**Hand-over note: gripper for small-part assembly cells**

I visited an operator that runs about forty assembly cells and repairs them in its own workshop. It needs a pneumatic angular two-jaw gripper to pick, turn and place small metal and plastic parts. With similar users counted in, I expect 2,000 a year.

**What it must do**
- Open to 30° between the fingers and close to 10° past parallel, both fingers moving equally.
- Give 0.7 N m of closing moment on each finger at 0.5 MPa. The work weighs up to 0.2 kg and is held about 30 mm from the finger pivots.
- Run on filtered air from 0.1 to 0.6 MPa; proof pressure 1.05 MPa.
- Make 150 cycles a minute with light jaws.

**Room and mass**
- Body within 48 × 40 mm.
- With bare fingers, at most 92 mm high and 62 mm wide when open.
- At most 350 g without jaws and fittings.

**What it must fit**
- Machine plates: two M5 screws on the diagonal of a 32 × 18 mm rectangle, round a locating spigot 21 mm across and 1 mm high.
- Some stations hold it by either broad face with M4 screws; those plates will be drilled to our drawing.
- Existing jaws: two M5 screws 11 mm apart, the first 5 mm from the fingertip, on the inner or outer side.
- M5 air fittings, both on one side.
- The customer's round 4 mm magnetic cylinder switches, one for each end position, not standing out from the body.

**Where it works**

Indoors, dry, 5 to 60 °C, with no coolant or chips.

**Repairs and price**

The workshop pays for every stoppage. It wants to change seals and worn joints on the bench with hand tools, keep the body, and buy seals from a catalogue. To sell at about €95 we need a works cost near €45. Processes and suppliers are open.

## Design

## From 0.2 kg to a piston force

At 30 mm from the pivot, 0.7 N m gives 23 N a finger. With a jaw friction of 0.2, two faces hold 2 × 0.2 × 23 = 9.2 N against a weight of 2 N. The rest is for acceleration.

The worst load on the linkage is one finger blocked while the gripper opens at 0.6 MPa. The other finger is then free, so one finger takes the whole piston force.

## Two fingers on one pin

Each finger is an L-shaped lever on a fixed pivot. Its arm ends in a fork, and one pin across the piston rod drives both forks, which makes the fingers move equally.

| Choice | Taken | Alternative, and why it loses |
|---|---|---|
| Return | air both ways | A spring must beat about 14 N of seal friction. At 20 N it leaves (118 − 14 − 20)/2 × 14.75 = 0.62 N m. |
| Bore | 20 mm, rod 10 | 16 mm with an 8 mm rod gives 75 − 14 = 61 N and needs a 22.8 mm lever. The 5 mm pivot pins alone then span 51 mm; the limit is 48. |
| Arms | side by side on one pin | In one plane, each fork runs 4.5 mm past its own pin. With 6.25 mm from pivot to side, a 48 mm body leaves a lever of 24 − 6.25 − 4.5 = 13.25 mm and 52 × 13.25 = 0.69 N m, before any pivot friction. |
| Finger | steel, hardened fork | On aluminium, with one finger blocked, the roller presses at about 750 MPa; 6061 starts to yield near 1.67 × 275 = 460. |
| Body | aluminium extrusion | From plain bar, two undercut switch grooves must be milled in every body. In steel, 64 cm³ weighs 500 g. |

The pivots stand 14.75 mm off centre. The pin must rise 14.75 × tan 15° = 3.95 mm above them and fall 14.75 × tan 5° = 1.29 mm below, so the stroke is 5.25 mm.

The closing area is π/4 × (20² − 10²) = 236 mm². At 0.5 MPa that is 118 N, or 104 N after friction. The moment is lowest with the fingers parallel: 52 × 14.75 = 0.77 N m.

## The fork, where wear would start

The pin's distance along each arm changes by 14.75/cos 15° − 14.75 = 0.52 mm, so the arm needs a slot. I leave it open at the end: a finger then slides off sideways without the centre pin coming out.

A hardened roller, 4.95 mm in a 5 mm fork, turns on each end of a 3 mm needle. Its collar fills the gap between rod tongue and arm to 0.05 mm. Without it the round rod could twist until its tongue met the arms, and skew the rollers.

With one finger blocked, the roller carries 188/cos 15° = 195 N, 2.3 mm from where the tongue's countersunk hole grips the needle. The needle sees 195 × 2.3/2.65 = about 170 MPa, which hardened bearing steel carries easily.

## Pivots that come apart

Each finger turns in a bought PTFE-lined bush, 5 × 7 × 10, on a hardened pin. The blocked finger loads it with about 230 N, or 230/(5 × 10) = 4.6 MPa. The 12 mm slot between two 12 mm cheeks guides the finger's sides and makes the body 36 mm deep.

Two set screws lock each pin. The arm's lower corner swings 7.7 mm below the pivot; the slot floor lies 8.5 mm below.

The piston rod's guide is a bush of the same kind, 10 × 12 × 6, pressed into the 6.05 mm between the U-cup's seat and the slot. One-sided gripping puts an estimated 100 N on it, and if the rod ran directly in the body, a worn guide would mean a new body. With the fingers shut, 4.75 mm of round shank bears in it past its 0.3 mm chamfer, so that is up to 100/(10 × 4.75) = 2.1 MPa. The slot is too narrow for this bush, so it goes in from the base, through the 13 mm throat below the U-cup's seat. The U-cup pushes it toward the slot with at most 1.05 × π/4 × (12² − 10²) = 36 N, which the press fit holds.

## Moving seals past air holes

The ports lead through 1 mm orifices. Taking 140 m/s for the air, the piston runs at 140 × (1/20)² = 0.35 m/s and a stroke takes 15 ms.

The piston's O-ring must pass the lower orifice at assembly. The bore is relieved there to 20.8 mm with 20° ramps, so the ring does not touch the hole's edge. The relief also keeps the orifice open when the piston is down.

A rubber bumper at each end lands before any metal. Notches let air past it, so the piston can start again.

## Pieces at 2,000 a year

| Piece | Material | Process | What it asks of the shape |
|---|---|---|---|
| Body | aluminium 6063-T6 | extruded, sawn, bored, milled, hard anodised | grooves run full length; bore and seal seat open from the base |
| Finger (2) | steel C45 | milled, fork hardened, ground | arm flush with one side, so one part serves left and right |
| Pivot pin (2) | steel C45 | turned, hardened, centreless ground | one diameter, shallow grooves |
| Piston rod | 42CrMo4 | turned, ground, milled, nickel plated | two open flats |
| Roller (2) | 100Cr6 | turned, hardened, ground | collar and tread in one |
| Piston | brass C360 | turned, hexagon milled | running faces cut in one chucking |
| Magnet holder | stainless 304 | laser cut | flat washer |
| Bumper (2) | nitrile | die cut | flat, the same at both ends |
| End cap | aluminium 6061-T6 | turned, anodised | no threads |

The cost aim decides the extrusion. The section weighs 4 kg/m and a year takes about 120 m, so some 480 kg carries the die and saves two grooves in every body. It also decides the single finger part.

Bought: bushes, needle roller, ring magnet, M4 set screws, retaining ring, two O-rings and a U-cup. The seals are nitrile, which suits 5 to 60 °C.

## Air and switch leads

Both M5 ports are on one narrow side, 9.2 and 26 mm above the base. The switches slide into two grooves on the other side and their leads leave through the groove mouths near the base. There is no wiring inside.

## Building and stripping it

1. From the base, press in the guide bush with a 12.5 mm drift, which stops on the floor of the U-cup's seat, then push the U-cup into that seat.
2. Press the needle into the rod, add the rollers and lower the rod through the seal.
3. Hold the rod's flats with a 4 mm thick fork and screw on the piston, complete with seal, magnet and bumpers, with a 10 mm socket.
4. Fit the cap and the retaining ring.
5. Slide each finger over its roller, push in its pin and lock it.

First take off the air line and, if the station has a check valve, open its hand vent, or trapped air can still drive the fingers and, with the ring out, shoot out the cap. A finger with its bush comes out after two set screws and a pin. New rollers, a new guide bush, and new piston or rod seals, need the whole gripper stripped: the cheeks keep the rollers on the needle, and the needle is longer than the rod's guide is wide. Once the U-cup is out, an 11.5 mm drift put down the slot drives the guide bush out through the base. With the air line off and the fingers and ring out, pressing the rod down by hand pushes the cap's seal clear of the bore.

## Check against the brief

- **Angles:** drawn at 30.0° open and 10.1° shut, but not yet shown for made parts. Bumper squeeze, estimated at 0.2 mm at 0.5 MPa, outweighs the fork's 0.05 mm play. Each 0.1 mm of length error shifts the angle between the fingers by 0.7 to 0.8°, so the tolerances must be added up before release.
- **Closing moment:** not proven; 0.77 N m at the weakest angle and about 0.75 after pivot friction, against 0.7. The seal friction is an estimate and must be measured first; above about 20 N, the gripper needs lighter seals or a longer lever, since a larger bore would not fit behind the 21 mm recess.
- **Payload 0.2 kg:** met at 0.5 MPa and a jaw friction of 0.2, 9.2 N against 2 N. At 0.1 MPa the grip holds only about 0.9 N, so I ask the buyer at what pressure the heaviest work is handled.
- **0.1 MPa:** to be tested; 23.6 N of closing force against about 14 N of friction.
- **Proof pressure:** to be tested. The cap takes 330 N, about 10 MPa on the ring groove's shoulder.
- **150 cycles a minute:** met by estimate; two strokes take 30 ms of 400. Wear is to be tested.
- **Size:** met: body 42 × 36 mm (limit 48 × 40), 81.9 mm at its highest (92), 55.7 mm wide open (62).
- **Mass:** about 300 g by estimate, against 350; to be weighed.
- **Plates, jaws, fittings:** met for the screw patterns and the M5 ports. The locating recess is drawn at 21 mm and anodising takes 0.025 mm off, so it must be bored larger to finish at 21 H9. The M4 threads are 29.5 mm apart, 35 mm above the base.
- **Switches:** they fit below the face; telling the two ends apart is to be tested.
- **5 to 60 °C, dry:** materials suit; cold starting is to be tested.
- **Repair:** met for seals, bushes, pins and rollers, with circlip pliers, a seal pick, a 2 mm key, a socket, the fork, two drifts and a vice. Keeping the body is missed once the bore wears out, or the cheeks that the fingers rub on. The model has no bore liner; one must pass the 21 mm recess, which leaves it 0.5 mm of wall. The cheeks have no lining either, so I ask the buyer: may a worn bore or slot still cost a body?
- **Works cost:** not costed; quotes for 2,000 a year must be set against the €45. The extrusion, the shared finger and the bought bushes and seals serve it.

Trade-offs, of which the lost grip stays open until the buyer says where a dropped part could do harm:
- The set screws have about 3.3 mm of thread, under one diameter, so they are tightened lightly and glued with thread locker.
- The linkage is open to dirt.
- The grip is lost when the air is vented. Where a dropped part could do harm, the station must have a pilot-operated check valve with a hand vent in the closing line, made for its air pressure; how long the seals then hold the work has to be tested.
- Heavy jaws need flow controls at the ports.

design.py (build123d, millimetres) builds the pieces and their assembly, and ends with product, the parts list, where each made piece names the folder of its shop programs. Its other words: bodies: what moves as one, the first standing still; joins: how the copies of a body hold; joints: a tree, each at 0 in the pose drawn; flexible: thin and springy; stops: copies that meet at the end of a range; loops: pins that close a linkage; order: each copy with the way it comes from, and how far; show: about six seconds of the product at work; along: threaded on before the wire is fixed; yearly: how many are made in a year; spec: the ratings, loads, sizes and flows of such a product; drives: what moves each axis; tools: tool points with their payload.

FILE: design.py
"""Pneumatic angular two-finger gripper: 20 mm bore, double acting, 30 degrees open to 10 degrees shut."""
import math

from build123d import *


# ISO metric coarse threads
PITCH = {4: 0.7, 5: 0.8, 6: 1.0}
TAP_DRILL = {4: 3.3, 5: 4.2, 6: 5.0}
DRILL_POINT = 118
EDGE = 0.3  # broken edges and small lead-ins
SEAL_LEAD_ANGLE = 20  # lead-ins that a seal passes
SEAL_SLOPE = math.tan(math.radians(SEAL_LEAD_ANGLE))

# Body: hard anodised 25 um, which takes 0.025 off each bore and off the slot
BODY_W, BODY_D, BODY_H = 42, 36, 57
CORNER_R = 0.4
SLOT_W, SLOT_DEPTH = 12, 15
SLOT_FLOOR = BODY_H - SLOT_DEPTH
PIVOT_X, PIVOT_Z = 14.75, 50.5
PIVOT_D, PIVOT_SINK = 5, 5.2
PIVOT_LEAD = 6  # countersink in the back, where the pins go in
SET_M, SET_LENGTH, SET_SINK = 4, 4, 5  # threaded through the whole wall
SET_Y = (SLOT_W + BODY_D) / 4
FACE_M, FACE_Z, FACE_SINK = 4, 35, 5.4
FACE_DEPTH, FACE_DRILL_DEPTH = 8, 10.5  # blind in both faces, clear of the switch grooves

# Two C-slots in the left side for round 4 mm cylinder switches; a clamped switch stays under the face
GROOVE_D, GROOVE_MOUTH, GROOVE_LIP_R = 4.3, 3.1, 0.3
GROOVE_X, GROOVE_Y = 18.7, 3.1

# Base: two M5 on a diagonal of 32 x 18, and a 21 H9 locating recess
BASE_M, BASE_X, BASE_Y = 5, 16, 9
BASE_DEPTH, BASE_DRILL_DEPTH, BASE_SINK = 10, 12.5, 5.6
RECESS_D, RECESS_DEPTH = 21, 1.5

# Cylinder: one cone from the recess leads both O-rings in
BORE_D, BORE_START, BORE_END = 20, 3.5, 30.75
RING_GROOVE_D, RING_GROOVE_W = 22, 1.1  # DIN 472 for a 21 mm bore
GALLERY_D, GALLERY_W = 20.8, 1.4  # relief with ramps, in which the piston seal passes the lower orifice untouched
GUIDE_D = 10  # in a wrapped bush ISO 3547 10 x 12 x 6, pressed in from the base
GUIDE_SEAT_D, GUIDE_BUSH_L = 12.025, 6  # anodising brings the seat to 12 H7
GLAND_D, GLAND_W = 14, 3.2  # seat of a 10 x 14 U-cup
THROAT_D, THROAT_MOUTH, THROAT_L = 13, 14.2, 2  # the U-cup is pushed straight through this cone and snaps in behind it
GLAND_Z = BORE_END + THROAT_L

# M5 x 0.8 air ports (ISO 16030) on the right side's centre line: the lower opens, the upper closes
PORT_M, PORT_DEPTH, PORT_DRILL_DEPTH, PORT_SINK = 5, 5.5, 7.5, 5.4
OPEN_PORT_Z, CLOSE_PORT_Z = 9.2, 26
ORIFICE_D = 1  # radial, from each port into the bore; it limits the piston's speed

# Finger: origin on its pivot, +x outward, +z to the tip
FINGER_ANGLE = 13
FINGER_T, FINGER_W, FINGER_L = 10.5, SLOT_W - 0.08, 31
HEEL, HEEL_CHAMFER = 6, 1
ARM_T, ARM_H, ARM_REACH = 3, 2 * HEEL, 19.25
LEDGE = 0.5  # the arm's root runs across the post and stands proud of its inner face
FORK_W, FORK_X = 5, 14.5  # width, and the centre of its round root
JAW_M, JAW_SINK = 5, 6.3
JAW_FROM_TIP, JAW_PITCH = 5, 11
JAW_Z = [FINGER_L - JAW_FROM_TIP, FINGER_L - JAW_FROM_TIP - JAW_PITCH]

# Pivot pin and bush
PIN_D, PIN_L = PIVOT_D - 0.03, BODY_D - 0.4
WAIST_D, WAIST_W = 3.5, 3.4  # a groove under each set screw
BUSH_SEAT_D, BUSH_PRESS, BUSH_L = 7, 0.04, 10  # wrapped bush ISO 3547 5 x 7 x 10 in an H7 seat

# Piston rod: origin on the shoulder that the piston is screwed against
ROD_D, ROD_CHAMFER, TONGUE_T = GUIDE_D - 0.07, 0.5, 4.5  # its nickel leaves 0.055 of play in the guide bush
ROD_L, TONGUE_L, CROSS_Z = 28.5, 13, 23.7
PILOT_SEAT_D, PILOT_PLAY, PILOT_L = 7, 0.04, 3
RELIEF_D, RELIEF_W = 4.6, 1.6
STUD_M, STUD_L, STUD_CHAMFER = 6, 12.5, 0.7

# Centre pin (a needle roller, pressed in dry, half a millimetre short of each cheek) and its two rollers
NEEDLE_D, NEEDLE_L = 3, 11
NEEDLE_SEAT, ROLLER_BORE = NEEDLE_D - 0.02, NEEDLE_D + 0.03
ROLLER_D, ROLLER_W = FORK_W - 0.05, 3.6
COLLAR_D, COLLAR_PLAY = 8, 0.05  # a ground collar fills the gap between tongue and arm, and keeps the rod from twisting
COLLAR_T = (FINGER_W - TONGUE_T) / 2 - ARM_T - COLLAR_PLAY
ROLLER_Y = (TONGUE_T + COLLAR_PLAY) / 2  # the collar's inner face

# What the piston carries: a bumper at each end, the magnet and its holder
BUMPER_D, BUMPER_BORE, BUMPER_T = 19, 9.5, 1.5
NOTCHES, NOTCH_W, NOTCH_R = 3, 3, 6.5  # they let the air past a bumper that has landed
MAGNET_D, MAGNET_BORE, MAGNET_H = 18, 12, 5
HOLDER_D, HOLDER_BORE, HOLDER_T = BUMPER_D, 10.2, 1.5

# Piston: origin on its underside
PISTON_D, SKIRT_TOP = BORE_D - 0.1, 11.9  # the skirt and the rod guide share all side load
HEX_AF, HEX_D, HEX_L = 10, 11.5, 2.5  # for a 10 mm socket; its corners keep the lower bumper on
NECK_D = 9.9  # each bumper is stretched onto a neck
HUB_D, HUB_L = MAGNET_BORE - 0.15, MAGNET_H + 0.1
SKIRT_Z, HUB_TOP = HEX_L + BUMPER_T, SKIRT_TOP + HUB_L
PISTON_L = HUB_TOP + HOLDER_T + BUMPER_T
PISTON_CORD = 2  # O-ring 16 x 2 in a pneumatic gland, squeezed 10%
PISTON_GROOVE_D, PISTON_GROOVE_Z, PISTON_GROOVE_W = 16.4, 5.8, 2.7
SOCKET_DEPTH, PISTON_TAP_DEPTH, PISTON_DRILL_DEPTH = 3.5, 14, 15.6

# End cap: origin on its underside
CAP_D, CAP_L = BORE_D - 0.08, 5.5
FLANGE_D, FLANGE_T = RECESS_D - 0.1, 0.9
WELL_D, WELL_DEPTH = 14, HEX_L + 0.8  # room for the piston's hexagon with the bumper squeezed
CAP_CORD = 1.5  # O-ring 17 x 1.5
CAP_GROOVE_D, CAP_GROOVE_Z, CAP_GROOVE_W = 17.6, 2.5, 2

# Retaining ring DIN 472 21 x 1 and rod seal
RING_T, RING_BACK, RING_OFFSET, RING_GAP = 1, 2.4, 0.5, 5
RING_LUG_D, RING_EYE_D, RING_LUG_R, RING_LUG_ANGLE = 3.8, 2, 8.7, 31
CUP_H, CUP_LIP, CUP_SQUEEZE, CUP_HEEL_GAP, CUP_VEE = 2.8, 0.5, 0.15, 0.05, 1.6  # the light lips of a seal for air

CAP_Z = RECESS_DEPTH + RING_T
CAP_TOP = CAP_Z + CAP_L
CROSS_AT = PIVOT_Z + PIVOT_X * math.tan(math.radians(FINGER_ANGLE))
ROD_Z = CROSS_AT - CROSS_Z
PISTON_Z = ROD_Z - PISTON_L
TO_SHUT, TO_OPEN = CAP_TOP - PISTON_Z - HEX_L, BORE_END - ROD_Z

ON_BASE = (Align.CENTER, Align.CENTER, Align.MIN)
HANGING = (Align.CENTER, Align.CENTER, Align.MAX)


def point_length(d):
    """Length of a twist drill's point."""
    return d / 2 / math.tan(math.radians(DRILL_POINT / 2))


def ramp(large, small):
    """Length of a seal's lead-in between two diameters."""
    return (large - small) / 2 / SEAL_SLOPE


def finger_angle(travel):
    """A finger's angle from upright, with the piston so far above its drawn place."""
    return math.degrees(math.atan((CROSS_AT + travel - PIVOT_Z) / PIVOT_X))


def half_section(points):
    """A turned piece's half section from (radius, z) corners."""
    with BuildSketch(Plane.XZ) as section:
        with BuildLine():
            Polyline(*points, close=True)
        make_face()
    return section.sketch


def annulus(outer, inner):
    with BuildSketch() as section:
        Circle(outer / 2)
        Circle(inner / 2, mode=Mode.SUBTRACT)
    return section.sketch


def blind_thread(m, sink, depth, drill_depth):
    """Cuts a countersunk, tapped hole that ends in the drill's point."""
    core = TAP_DRILL[m]
    CounterSinkHole(m / 2, sink / 2, depth, 90)
    Hole(core / 2, drill_depth)
    with Locations((0, 0, -drill_depth)):
        Cone(0, core / 2, point_length(core), align=HANGING, mode=Mode.SUBTRACT)


def body_section():
    """The extruded section: a rectangle with two switch grooves in its left side."""
    with BuildSketch() as section:
        RectangleRounded(BODY_W, BODY_D, CORNER_R)
        with Locations((-GROOVE_X, -GROOVE_Y), (-GROOVE_X, GROOVE_Y)):
            Circle(GROOVE_D / 2, mode=Mode.SUBTRACT)
            Rectangle(GROOVE_D, GROOVE_MOUTH, align=(Align.MAX, Align.CENTER), mode=Mode.SUBTRACT)
        lips = section.vertices().group_by(Axis.X)[0].filter_by(lambda v: abs(v.Y) < SLOT_W / 2)
        fillet(lips, GROOVE_LIP_R)
    return section.sketch


def bore_wall():
    """(radius, z) corners of the cylinder, from the lead-in past the gallery to its end."""
    bore, gallery, slope = BORE_D / 2, GALLERY_D / 2, ramp(GALLERY_D, BORE_D)
    low, high = OPEN_PORT_Z - GALLERY_W / 2, OPEN_PORT_Z + GALLERY_W / 2
    return [(RECESS_D / 2, BORE_START), (bore, BORE_START + ramp(RECESS_D, BORE_D)),
            (bore, low - slope), (gallery, low), (gallery, high), (bore, high + slope), (bore, BORE_END)]


def make_body():
    front, back = (Plane((0, s * BODY_D / 2, 0), x_dir=(-s, 0, 0), z_dir=(0, s, 0)) for s in (-1, 1))
    left, right = (Plane((s * BODY_W / 2, 0, 0), x_dir=(0, s, 0), z_dir=(s, 0, 0)) for s in (-1, 1))
    base = Plane((0, 0, 0), x_dir=(1, 0, 0), z_dir=(0, 0, -1))
    with BuildPart() as body:
        # Block with the finger slot, its lead-ins and broken end edges, cut to the extruded section
        with BuildSketch():
            RectangleRounded(BODY_W, BODY_D, CORNER_R)
        extrude(amount=BODY_H)
        with Locations((0, 0, SLOT_FLOOR)):
            Box(BODY_W, SLOT_W, SLOT_DEPTH, align=ON_BASE, mode=Mode.SUBTRACT)
        levels, sides = body.edges().group_by(Axis.Z), body.edges().group_by(Axis.X)
        entries = (sides[0] + sides[-1]).filter_by(lambda e: abs(e.center().Y) < SET_Y and e.center().Z > SLOT_FLOOR - EDGE)
        chamfer(levels[0] + levels[-1] + entries, EDGE)
        extrude(body_section(), amount=BODY_H, mode=Mode.INTERSECT)

        # Recess, ring groove, cylinder bore, seal seat and the guide bush's seat
        mouth, throat, guide_seat = RECESS_D / 2, THROAT_D / 2, GUIDE_SEAT_D / 2
        revolve(half_section([
            (0, 0), (mouth + EDGE, 0), (mouth, EDGE),
            (mouth, RECESS_DEPTH), (RING_GROOVE_D / 2, RECESS_DEPTH),
            (RING_GROOVE_D / 2, RECESS_DEPTH + RING_GROOVE_W), (mouth, RECESS_DEPTH + RING_GROOVE_W),
            *bore_wall(),
            (THROAT_MOUTH / 2, BORE_END), (throat, BORE_END + ramp(THROAT_MOUTH, THROAT_D)), (throat, GLAND_Z),
            (GLAND_D / 2, GLAND_Z), (GLAND_D / 2, GLAND_Z + GLAND_W), (guide_seat, GLAND_Z + GLAND_W),
            (guide_seat, SLOT_FLOOR), (0, SLOT_FLOOR),
        ]), Axis.Z, mode=Mode.SUBTRACT)

        # Pivot holes and mounting threads in both broad faces
        for face, sink in ((front, PIVOT_SINK), (back, PIVOT_LEAD)):
            with Locations(face):
                with Locations((-PIVOT_X, PIVOT_Z), (PIVOT_X, PIVOT_Z)):
                    CounterSinkHole(PIVOT_D / 2, sink / 2, BODY_D / 2, 90)
                with Locations((-PIVOT_X, FACE_Z), (PIVOT_X, FACE_Z)):
                    blind_thread(FACE_M, FACE_SINK, FACE_DEPTH, FACE_DRILL_DEPTH)

        # Set screw threads, into the pivot holes
        with Locations(left, right):
            with Locations((-SET_Y, PIVOT_Z), (SET_Y, PIVOT_Z)):
                CounterSinkHole(SET_M / 2, SET_SINK / 2, BODY_W / 2 - PIVOT_X, 90)

        # Air ports, each with its orifice into the bore
        with Locations(right):
            with Locations((0, OPEN_PORT_Z), (0, CLOSE_PORT_Z)):
                blind_thread(PORT_M, PORT_SINK, PORT_DEPTH, PORT_DRILL_DEPTH)
                Hole(ORIFICE_D / 2, BODY_W / 2)

        # Mounting threads in the base
        with Locations(base):
            with Locations((BASE_X, -BASE_Y), (-BASE_X, BASE_Y)):
                blind_thread(BASE_M, BASE_SINK, BASE_DEPTH, BASE_DRILL_DEPTH)
    return body.part


def make_finger():
    flush = Plane.XZ.offset(FINGER_W / 2)
    inner, outer = (Plane((s * FINGER_T / 2, 0, 0), x_dir=(0, s, 0), z_dir=(s, 0, 0)) for s in (-1, 1))
    with BuildPart() as finger:
        # Post
        with Locations((0, 0, -HEEL)):
            Box(FINGER_T, FINGER_W, HEEL + FINGER_L, align=ON_BASE)
        chamfer(finger.edges().filter_by(Axis.Y).group_by(Axis.Z)[0].sort_by(Axis.X)[-1], HEEL_CHAMFER)

        # Ledge at the arm's root, with a lead-in on the edge that enters the slot
        with BuildSketch(inner):
            Rectangle(FINGER_W, ARM_H)
        extrude(amount=LEDGE)
        chamfer(finger.edges().filter_by(Axis.Z).group_by(Axis.X)[0].sort_by(Axis.Y)[-1], EDGE)

        # Thin arm, flush with one side; its fork slides onto the roller from the body's side
        with BuildSketch(flush) as arm:
            Rectangle(ARM_REACH, ARM_H, align=(Align.MAX, Align.CENTER))
            with Locations((-ARM_REACH, 0)):
                SlotCenterToCenter(2 * (ARM_REACH - FORK_X), FORK_W, mode=Mode.SUBTRACT)
            chamfer(arm.vertices().group_by(Axis.X)[0].sort_by(Axis.Y)[1:3], EDGE)
        extrude(amount=-ARM_T)

        # Lead-ins on both sides of the prongs, for the cheek and the roller's collar
        chamfer(finger.edges().filter_by(Axis.Z).group_by(Axis.X)[0], EDGE)

        # Seat of the bush
        with Locations(flush):
            CounterSinkHole(BUSH_SEAT_D / 2, BUSH_SEAT_D / 2 + EDGE, FINGER_W, 90)

        # Threads for the user's jaws
        with Locations(inner, outer):
            with Locations([(0, z) for z in JAW_Z]):
                CounterSinkHole(JAW_M / 2, JAW_SINK / 2, FINGER_T, 90)
    return finger.part


def make_pivot_pin():
    with BuildPart() as pin:
        Cylinder(PIN_D / 2, PIN_L)
        chamfer(pin.edges().filter_by(GeomType.CIRCLE), EDGE)

        # The set screws' points lie in these grooves
        floor, half, flank = WAIST_D / 2, WAIST_W / 2, (PIN_D - WAIST_D) / 2
        for z in (-SET_Y, SET_Y):
            groove = [(floor + flank, z - half - flank), (floor, z - half), (floor, z + half), (floor + flank, z + half + flank), (PIN_D, z)]
            revolve(half_section(groove), Axis.Z, mode=Mode.SUBTRACT)
    return pin.part


def make_pivot_bush():
    with BuildPart() as bush:
        Cylinder((BUSH_SEAT_D + BUSH_PRESS) / 2, BUSH_L)
        Hole(PIVOT_D / 2)
        chamfer(bush.edges().filter_by(GeomType.CIRCLE), EDGE)
    return bush.part


def make_guide_bush():
    with BuildPart() as bush:
        Cylinder((GUIDE_SEAT_D + BUSH_PRESS) / 2, GUIDE_BUSH_L, align=ON_BASE)
        Hole(GUIDE_D / 2)
        chamfer(bush.edges().filter_by(GeomType.CIRCLE), EDGE)
    return bush.part


def make_roller():
    with BuildPart() as roller:
        Cylinder(ROLLER_D / 2, ROLLER_W, align=ON_BASE)
        chamfer(roller.edges().filter_by(GeomType.CIRCLE).sort_by(Axis.Z)[-1], EDGE)
        Cylinder(COLLAR_D / 2, COLLAR_T, align=ON_BASE)
        Hole(ROLLER_BORE / 2)
    return roller.part


def make_piston_rod():
    r, pilot, stud, relief = ROD_D / 2, (PILOT_SEAT_D - PILOT_PLAY) / 2, STUD_M / 2, RELIEF_D / 2
    with BuildPart() as rod:
        # Threaded stud, relief, pilot, seal lead-in and shank
        revolve(half_section([
            (0, -STUD_L), (stud - STUD_CHAMFER, -STUD_L), (stud, -STUD_L + STUD_CHAMFER),
            (stud, -PILOT_L - RELIEF_W), (relief, -PILOT_L - RELIEF_W), (relief, -PILOT_L),
            (pilot - EDGE, -PILOT_L), (pilot, -PILOT_L + EDGE), (pilot, 0),
            (r - ROD_CHAMFER, 0), (r, ROD_CHAMFER / SEAL_SLOPE),
            (r, ROD_L - ROD_CHAMFER), (r - ROD_CHAMFER, ROD_L), (0, ROD_L),
        ]), Axis.Z)

        # Two flats leave the tongue
        with Locations((0, 0, ROD_L)):
            with GridLocations(0, TONGUE_T + ROD_D, 1, 2):
                Box(2 * ROD_D, ROD_D, TONGUE_L, align=HANGING, mode=Mode.SUBTRACT)

        # Seat of the centre pin
        with Locations([Plane((0, s * TONGUE_T / 2, CROSS_Z), z_dir=(0, s, 0)) for s in (-1, 1)]):
            CounterSinkHole(NEEDLE_SEAT / 2, NEEDLE_SEAT / 2 + EDGE, TONGUE_T, 90)
    return rod.part


def make_piston():
    r, groove, head, neck, hub, socket = (d / 2 for d in (PISTON_D, PISTON_GROOVE_D, HEX_D, NECK_D, HUB_D, PILOT_SEAT_D))
    groove_top = PISTON_GROOVE_Z + PISTON_GROOVE_W
    with BuildPart() as piston:
        # Head, lower neck, skirt with the seal's groove, the magnet's hub, upper neck
        revolve(half_section([
            (0, 0), (head - 2 * EDGE, 0), (head, 2 * EDGE), (head, HEX_L), (neck, HEX_L), (neck, SKIRT_Z),
            (r - EDGE, SKIRT_Z), (r, SKIRT_Z + EDGE),
            (r, PISTON_GROOVE_Z), (groove, PISTON_GROOVE_Z), (groove, groove_top), (r, groove_top),
            (r, SKIRT_TOP - EDGE), (r - EDGE, SKIRT_TOP), (hub, SKIRT_TOP),
            (hub, HUB_TOP - EDGE), (hub - EDGE, HUB_TOP), (neck, HUB_TOP),
            (neck, PISTON_L - EDGE), (neck - EDGE, PISTON_L), (0, PISTON_L),
        ]), Axis.Z)

        # Socket for the rod's pilot, and a blind thread that no air can pass; it takes thread locker
        with Locations((0, 0, PISTON_L)):
            CounterSinkHole(socket, socket + EDGE, SOCKET_DEPTH, 90)
            Hole(STUD_M / 2, PISTON_TAP_DEPTH)
            Hole(TAP_DRILL[STUD_M] / 2, PISTON_DRILL_DEPTH)

        # Hexagon on the head
        with BuildSketch():
            Circle(r)
            RegularPolygon(HEX_AF / 2, 6, major_radius=False, mode=Mode.SUBTRACT)
        extrude(amount=HEX_L, mode=Mode.SUBTRACT)
    return piston.part


def make_magnet_holder():
    with BuildPart() as holder:
        extrude(annulus(HOLDER_D, HOLDER_BORE), amount=HOLDER_T)
    return holder.part


def make_bumper():
    with BuildPart() as bumper:
        with BuildSketch():
            Circle(BUMPER_D / 2)
            Circle(BUMPER_BORE / 2, mode=Mode.SUBTRACT)
            with PolarLocations(BUMPER_D / 2, NOTCHES):
                SlotOverall(BUMPER_D - 2 * NOTCH_R, NOTCH_W, mode=Mode.SUBTRACT)
        extrude(amount=BUMPER_T)
    return bumper.part


def make_end_cap():
    """The flange lies between the bore's cone and the retaining ring; the seal passes the ring's groove untouched."""
    r, groove, flange, well = CAP_D / 2, CAP_GROOVE_D / 2, FLANGE_D / 2, WELL_D / 2
    groove_top = CAP_GROOVE_Z + CAP_GROOVE_W
    with BuildPart() as cap:
        revolve(half_section([
            (0, 0), (flange, 0), (flange, FLANGE_T), (r, FLANGE_T + ramp(FLANGE_D, CAP_D)),
            (r, CAP_GROOVE_Z), (groove, CAP_GROOVE_Z), (groove, groove_top), (r, groove_top),
            (r, CAP_L - EDGE), (r - EDGE, CAP_L),
            (well + EDGE, CAP_L), (well, CAP_L - EDGE), (well, CAP_L - WELL_DEPTH), (0, CAP_L - WELL_DEPTH),
        ]), Axis.Z)
    return cap.part


def make_centre_pin():
    with BuildPart() as pin:
        Cylinder(NEEDLE_D / 2, NEEDLE_L)
        chamfer(pin.edges().filter_by(GeomType.CIRCLE), EDGE)
    return pin.part


def make_magnet():
    with BuildPart() as magnet:
        extrude(annulus(MAGNET_D, MAGNET_BORE), amount=MAGNET_H)
    return magnet.part


def o_ring(bore, groove, cord):
    """An O-ring as fitted: it presses evenly on the bore and on its groove's floor."""
    with BuildPart() as ring:
        Torus((bore + groove) / 4, cord / 2)
    return ring.part


def make_piston_seal():
    return o_ring(BORE_D, PISTON_GROOVE_D, PISTON_CORD)


def make_cap_seal():
    return o_ring(BORE_D, CAP_GROOVE_D, CAP_CORD)


def make_rod_seal():
    """U-cup with its heel on z = 0; both lips point down, toward the air."""
    inner, outer = GUIDE_D / 2, GLAND_D / 2
    with BuildPart() as seal:
        revolve(half_section([
            (inner + CUP_HEEL_GAP, 0), (outer - CUP_HEEL_GAP, 0),
            (outer + CUP_SQUEEZE, -CUP_H), (outer + CUP_SQUEEZE - CUP_LIP, -CUP_H),
            ((inner + outer) / 2, CUP_VEE - CUP_H),
            (inner - CUP_SQUEEZE + CUP_LIP, -CUP_H), (inner - CUP_SQUEEZE, -CUP_H),
        ]), Axis.Z)
    return seal.part


def make_retaining_ring():
    r = RING_GROOVE_D / 2
    with BuildPart() as ring:
        with BuildSketch():
            Circle(r)
            with Locations((RING_OFFSET, 0)):
                Circle(r - RING_BACK + RING_OFFSET, mode=Mode.SUBTRACT)
            with PolarLocations(RING_LUG_R, 2, -RING_LUG_ANGLE, 2 * RING_LUG_ANGLE, endpoint=True):
                Circle(RING_LUG_D / 2)
                Circle(RING_EYE_D / 2, mode=Mode.SUBTRACT)
            Rectangle(r, RING_GAP, align=(Align.MIN, Align.CENTER), mode=Mode.SUBTRACT)
        extrude(amount=RING_T)
    return ring.part


def make_set_screw():
    """ISO 4026 M4 x 4: flat point, 2 mm hexagon socket."""
    point, key, key_depth = 0.48, 2, 1.56
    with BuildPart() as screw:
        Cylinder(SET_M / 2, SET_LENGTH, align=HANGING)
        chamfer(screw.edges().filter_by(GeomType.CIRCLE).sort_by(Axis.Z)[0], point)
        with BuildSketch():
            RegularPolygon(key / 2, 6, major_radius=False)
        extrude(amount=-key_depth, mode=Mode.SUBTRACT)
    return screw.part


if __name__ == "__main__":
    finger, bush, pin, roller, set_screw = make_finger(), make_pivot_bush(), make_pivot_pin(), make_roller(), make_set_screw()
    bumper = make_bumper()
    along_y = (90, 0, 0)
    set_x = PIVOT_X + WAIST_D / 2 + SET_LENGTH
    assembly = Compound(children=[
        Location((0, 0, 0)) * make_body(),  # Body-1
        Location((PIVOT_X, 0, PIVOT_Z), (0, FINGER_ANGLE, 0)) * finger,  # Finger-1
        Location((-PIVOT_X, 0, PIVOT_Z), (0, -FINGER_ANGLE, 180)) * finger,  # Finger-2
        *[Location((s * PIVOT_X, 0, PIVOT_Z), along_y) * bush for s in (1, -1)],  # Pivot bush
        *[Location((s * PIVOT_X, 0, PIVOT_Z), along_y) * pin for s in (1, -1)],  # Pivot pin
        *[Location((s * set_x, y, PIVOT_Z), (0, s * 90, 0)) * set_screw for s in (1, -1) for y in (-SET_Y, SET_Y)],  # Set screw
        Location((0, 0, ROD_Z)) * make_piston_rod(),  # Piston rod-1
        Location((0, 0, CROSS_AT), along_y) * make_centre_pin(),  # Centre pin-1
        *[Location((0, s * ROLLER_Y, CROSS_AT), (-s * 90, 0, 0)) * roller for s in (-1, 1)],  # Roller
        Location((0, 0, GLAND_Z + GLAND_W)) * make_guide_bush(),  # Guide bush-1
        Location((0, 0, GLAND_Z + GLAND_W)) * make_rod_seal(),  # Rod seal-1
        *[Location((0, 0, PISTON_Z + z)) * bumper for z in (HUB_TOP + HOLDER_T, HEX_L)],  # Bumper
        Location((0, 0, PISTON_Z + HUB_TOP)) * make_magnet_holder(),  # Magnet holder-1
        Location((0, 0, PISTON_Z + SKIRT_TOP)) * make_magnet(),  # Magnet-1
        Location((0, 0, PISTON_Z)) * make_piston(),  # Piston-1
        Location((0, 0, PISTON_Z + PISTON_GROOVE_Z + PISTON_GROOVE_W / 2)) * make_piston_seal(),  # Piston seal-1
        Location((0, 0, CAP_Z)) * make_end_cap(),  # End cap-1
        Location((0, 0, CAP_Z + CAP_GROOVE_Z + CAP_GROOVE_W / 2)) * make_cap_seal(),  # Cap seal-1
        Location((0, 0, RECESS_DEPTH)) * make_retaining_ring(),  # Retaining ring-1
    ])

# Air: 0.1 to 0.6 MPa from the user's 5/2 valve. The lower port feeds the room under the piston and opens the fingers;
# the upper port feeds the room round the rod and closes them. The orifices limit the speed for bare fingers and light jaws;
# heavy jaws take meter-out flow controls in the ports. Nothing in the gripper is electric.
RATED_MPA, MOST_MPA, PROOF_MPA = 0.5, 0.6, 1.05
CLOSING_AREA = math.pi / 4 * (BORE_D**2 - GUIDE_D**2)
OPENING_AREA = math.pi / 4 * BORE_D**2
SEAL_FRICTION = 14  # N for both moving seals, an estimate
RATED_PULL, MOST_PULL = (round(mpa * CLOSING_AREA - SEAL_FRICTION) for mpa in (RATED_MPA, MOST_MPA))
JET_SPEED = 140_000  # mm/s over the area of a choked orifice
PISTON_SPEED = round(JET_SPEED * (ORIFICE_D / BORE_D) ** 2)
FORK_Y = (FINGER_W - ARM_T) / 2
SWING = [finger_angle(TO_SHUT) - FINGER_ANGLE, finger_angle(TO_OPEN) - FINGER_ANGLE]
COS, SIN = math.cos(math.radians(FINGER_ANGLE)), math.sin(math.radians(FINGER_ANGLE))
GRIP_X = PIVOT_X - FINGER_T / 2 * COS + JAW_Z[0] * SIN
GRIP_Z = PIVOT_Z + FINGER_T / 2 * SIN + JAW_Z[0] * COS
GRIP_MOMENT = 700  # N mm on each finger at the rated pressure
MOST_GRIP = round(MOST_MPA * CLOSING_AREA / 2 * PIVOT_X / JAW_Z[0])

product = {
    "name": "Pneumatic angular two-finger gripper",
    "yearly": 2000,
    "pieces": {
        "Body": {"folder": "body", "material": "aluminium 6063-T6", "finish": "matt silver anodised aluminium"},
        "Finger": {"folder": "finger", "material": "steel C45", "finish": "blackened steel"},
        "Pivot pin": {"folder": "pivot_pin", "material": "steel C45", "finish": "blackened steel"},
        "Piston rod": {"folder": "piston_rod", "material": "alloy steel 42CrMo4", "finish": "nickel",
                       "threads": [{"male": True, "d": STUD_M, "pitch": PITCH[STUD_M], "from": [0, 0, -STUD_L], "to": [0, 0, -PILOT_L - RELIEF_W]}]},
        "Roller": {"folder": "roller", "material": "bearing steel 100Cr6", "finish": "blackened steel"},
        "Piston": {"folder": "piston", "material": "brass C360", "finish": "brass",
                   "threads": [{"male": False, "d": STUD_M, "pitch": PITCH[STUD_M], "from": [0, 0, PISTON_L - SOCKET_DEPTH], "to": [0, 0, PISTON_L - PISTON_TAP_DEPTH]}]},
        "Magnet holder": {"folder": "magnet_holder", "material": "stainless steel 304", "finish": "stainless steel"},
        "Bumper": {"folder": "bumper", "material": "rubber NBR", "finish": "black rubber"},
        "End cap": {"folder": "end_cap", "material": "aluminium 6061-T6", "finish": "matt silver anodised aluminium"},
        "Set screw": {"bought": "ISO4026 M4x4", "finish": "blackened steel"},
        "Pivot bush": {"bought": "wrapped plain bush ISO 3547 5 x 7 x 10, steel-backed bronze with PTFE", "material": "phosphor bronze", "finish": "bronze", "grams": 1.4},
        "Guide bush": {"bought": "wrapped plain bush ISO 3547 10 x 12 x 6, steel-backed bronze with PTFE", "material": "phosphor bronze", "finish": "bronze", "grams": 1.5},
        "Centre pin": {"bought": "needle roller 3 x 11, hardened and ground", "material": "bearing steel 100Cr6", "finish": "steel", "grams": 0.6},
        "Magnet": {"bought": "ring magnet 18 x 12 x 5, bonded NdFeB, axial", "material": "bonded NdFeB", "finish": "dark grey plastic", "grams": 4.2},
        "Piston seal": {"bought": "ORING 16x2", "material": "rubber NBR", "finish": "black rubber"},
        "Cap seal": {"bought": "ORING 17x1.5", "material": "rubber NBR", "finish": "black rubber"},
        "Rod seal": {"bought": "pneumatic U-cup lip seal 10 x 14 x 2.8, NBR", "material": "rubber NBR", "finish": "black rubber", "grams": 0.2},
        "Retaining ring": {"bought": "internal circlip DIN 472 21 x 1", "material": "spring steel", "finish": "blackened steel", "grams": 1, "flexible": True},
    },
    "bodies": {
        "body": ["Body-1", "Guide bush-1"],
        "piston": ["Piston-1", "Piston rod-1", "Piston seal-1", "Magnet-1", "Magnet holder-1", "Bumper-1", "Bumper-2", "Centre pin-1"],
        "front roller": ["Roller-1"],
        "rear roller": ["Roller-2"],
        "right finger": ["Finger-1", "Pivot bush-1"],
        "left finger": ["Finger-2", "Pivot bush-2"],
    },
    # The piston (1.5 N m) and the set screws (0.6 N m) take thread locker.
    # Bore, guide, seals, cheeks, rollers and forks are greased at assembly with lithium grease, NLGI 2.
    "joins": [
        ["Pivot bush-1", "Finger-1", "press"],
        ["Pivot bush-2", "Finger-2", "press"],
        ["Guide bush-1", "Body-1", "press"],
        ["Centre pin-1", "Piston rod-1", "press"],
        ["Magnet-1", "Piston-1", "glue"],  # against rattling under its holder
        ["Magnet holder-1", "Piston-1", "glue"],  # bonded with the magnet; the upper bumper keeps it on meanwhile
        ["Bumper-1", "Piston-1", "press"],
        ["Bumper-2", "Piston-1", "press"],
        ["Retaining ring-1", "Body-1", "snap"],
    ],
    "joints": [
        {"name": "stroke", "type": "slide", "on": "body", "moves": "piston", "at": [0, 0, PISTON_Z], "axis": [0, 0, 1], "range": [TO_SHUT, TO_OPEN]},  # the rod can also twist about 1 degree between the arms
        {"name": "front roller", "type": "hinge", "on": "piston", "moves": "front roller", "at": [0, -FORK_Y, CROSS_AT], "axis": [0, 1, 0]},
        {"name": "rear roller", "type": "hinge", "on": "piston", "moves": "rear roller", "at": [0, FORK_Y, CROSS_AT], "axis": [0, 1, 0]},
        {"name": "right pivot", "type": "hinge", "on": "body", "moves": "right finger", "at": [PIVOT_X, 0, PIVOT_Z], "axis": [0, 1, 0], "range": SWING},
        {"name": "left pivot", "type": "hinge", "on": "body", "moves": "left finger", "at": [-PIVOT_X, 0, PIVOT_Z], "axis": [0, -1, 0], "range": SWING},
    ],
    "loops": [
        {"between": ["right finger", "front roller"], "type": "slot", "at": [0, -FORK_Y, CROSS_AT], "axis": [0, 1, 0], "along": [COS, 0, -SIN]},
        {"between": ["left finger", "rear roller"], "type": "slot", "at": [0, FORK_Y, CROSS_AT], "axis": [0, 1, 0], "along": [COS, 0, SIN]},
    ],
    "stops": [
        {"joint": "stroke", "at": TO_SHUT, "between": ["Bumper-2", "End cap-1"]},
        {"joint": "stroke", "at": TO_OPEN, "between": ["Bumper-1", "Body-1"]},
    ],
    "drives": [{"joint": "stroke", "by": ["Body-1", "Piston-1"], "rated": RATED_PULL, "peak": MOST_PULL, "speed": PISTON_SPEED, "brake": False}],  # closing; it opens with over a third more
    "tools": [{"on": "Finger-1", "at": [GRIP_X, 0, GRIP_Z], "payload_kg": 0.2}],  # the work hangs between the user's jaws on both fingers
    "order": [
        {"put": ["Body-1"]},
        {"put": ["Guide bush-1"], "from": [0, 0, -1], "travel": 46},  # with a 12.5 mm drift, which stops on the floor of the seal's seat
        {"put": ["Rod seal-1"], "from": [0, 0, -1], "travel": 40},  # heel first, on a plain mandrel
        {"group": "rod", "steps": [
            {"put": ["Piston rod-1"]},
            {"put": ["Centre pin-1"], "from": [0, -1, 0], "travel": 15},  # pressed to the anvil's depth stop, so that both ends stand out alike
            {"put": ["Roller-1"], "from": [0, -1, 0], "travel": 8},
            {"put": ["Roller-2"], "from": [0, 1, 0], "travel": 8},
        ]},
        {"put": ["@rod"], "from": [0, 0, 1], "travel": 43},
        {"group": "piston", "steps": [
            {"put": ["Piston-1"]},
            {"put": ["Piston seal-1"], "from": [0, 0, -1], "travel": 10},
            {"put": ["Bumper-2"], "from": [0, 0, -1], "travel": 6},
            {"put": ["Magnet-1"], "from": [0, 0, 1], "travel": 10},
            {"put": ["Magnet holder-1"], "from": [0, 0, 1], "travel": 5},
            {"put": ["Bumper-1"], "from": [0, 0, 1], "travel": 4},
        ]},
        # Screwed on with a socket; a 4 mm thick fork, slid along the slot under the collars, holds the rod's flats and its height
        {"put": ["@piston"], "from": [0, 0, -1], "travel": 34},
        {"group": "cap", "steps": [{"put": ["End cap-1"]}, {"put": ["Cap seal-1"], "from": [0, 0, 1], "travel": 8}]},
        {"put": ["@cap"], "from": [0, 0, -1], "travel": 12},
        {"put": ["Retaining ring-1"], "from": [0, 0, -1], "travel": 6},
        {"group": "right finger", "steps": [{"put": ["Finger-1"]}, {"put": ["Pivot bush-1"], "from": [0, -1, 0], "travel": 15}]},
        {"put": ["@right finger"], "from": [COS, 0, -SIN], "travel": 32},
        {"put": ["Pivot pin-1"], "from": [0, 1, 0], "travel": 40},
        {"put": ["Set screw-1", "Set screw-2"], "from": [1, 0, 0], "travel": 8},
        {"group": "left finger", "steps": [{"put": ["Finger-2"]}, {"put": ["Pivot bush-2"], "from": [0, 1, 0], "travel": 15}]},
        {"put": ["@left finger"], "from": [-COS, 0, -SIN], "travel": 32},
        {"put": ["Pivot pin-2"], "from": [0, 1, 0], "travel": 40},
        {"put": ["Set screw-3", "Set screw-4"], "from": [-1, 0, 0], "travel": 8},
    ],
    "show": [
        {"move": {"stroke": TO_OPEN}, "seconds": 0.5},
        {"move": {"stroke": TO_SHUT}, "seconds": 1.2},
        {"move": {"stroke": TO_OPEN}, "seconds": 1.2},
        {"move": {"stroke": TO_SHUT}, "seconds": 0.6},
        {"move": {"stroke": TO_OPEN}, "seconds": 0.6},
        {"move": {"stroke": TO_SHUT}, "seconds": 0.9},
        {"move": {"stroke": 0}, "seconds": 1},
    ],
    "spec": {
        "grams": 300,
        "mates": [["Body-1", "M5"], ["Body-1", "M4"], ["Finger-1", "M5"], ["Finger-2", "M5"]],
        "work": [  # each finger takes half of the piston's force
            {"drive": "stroke", "by": "fluid", "out": pivot, "travel": 20, "newtons": GRIP_MOMENT, "rated": RATED_PULL / 2}
            for pivot in ("right pivot", "left pivot")
        ],
        "loads": [
            {"in": "Body-1", "bar": 10 * PROOF_MPA},
            {"joint": "stroke", "newtons": round(MOST_MPA * OPENING_AREA)},
            {"on": "Finger-1", "newtons": MOST_GRIP, "way": [COS, 0, -SIN], "at": [GRIP_X, 0, GRIP_Z]},
            {"on": "Finger-2", "newtons": MOST_GRIP, "way": [-COS, 0, -SIN], "at": [-GRIP_X, 0, GRIP_Z]},
        ],
        "flows": [
            {"of": "air", "bar": 10 * MOST_MPA, "in": [BODY_W / 2 - 1, 0, OPEN_PORT_Z], "out": [0, 0, (CAP_TOP + PISTON_Z) / 2], "bore": ORIFICE_D},
            {"of": "air", "bar": 10 * MOST_MPA, "in": [BODY_W / 2 - 1, 0, CLOSE_PORT_Z], "out": [0, (MAGNET_D + BORE_D) / 4, CLOSE_PORT_Z - 1], "bore": ORIFICE_D},
        ],
    },
}
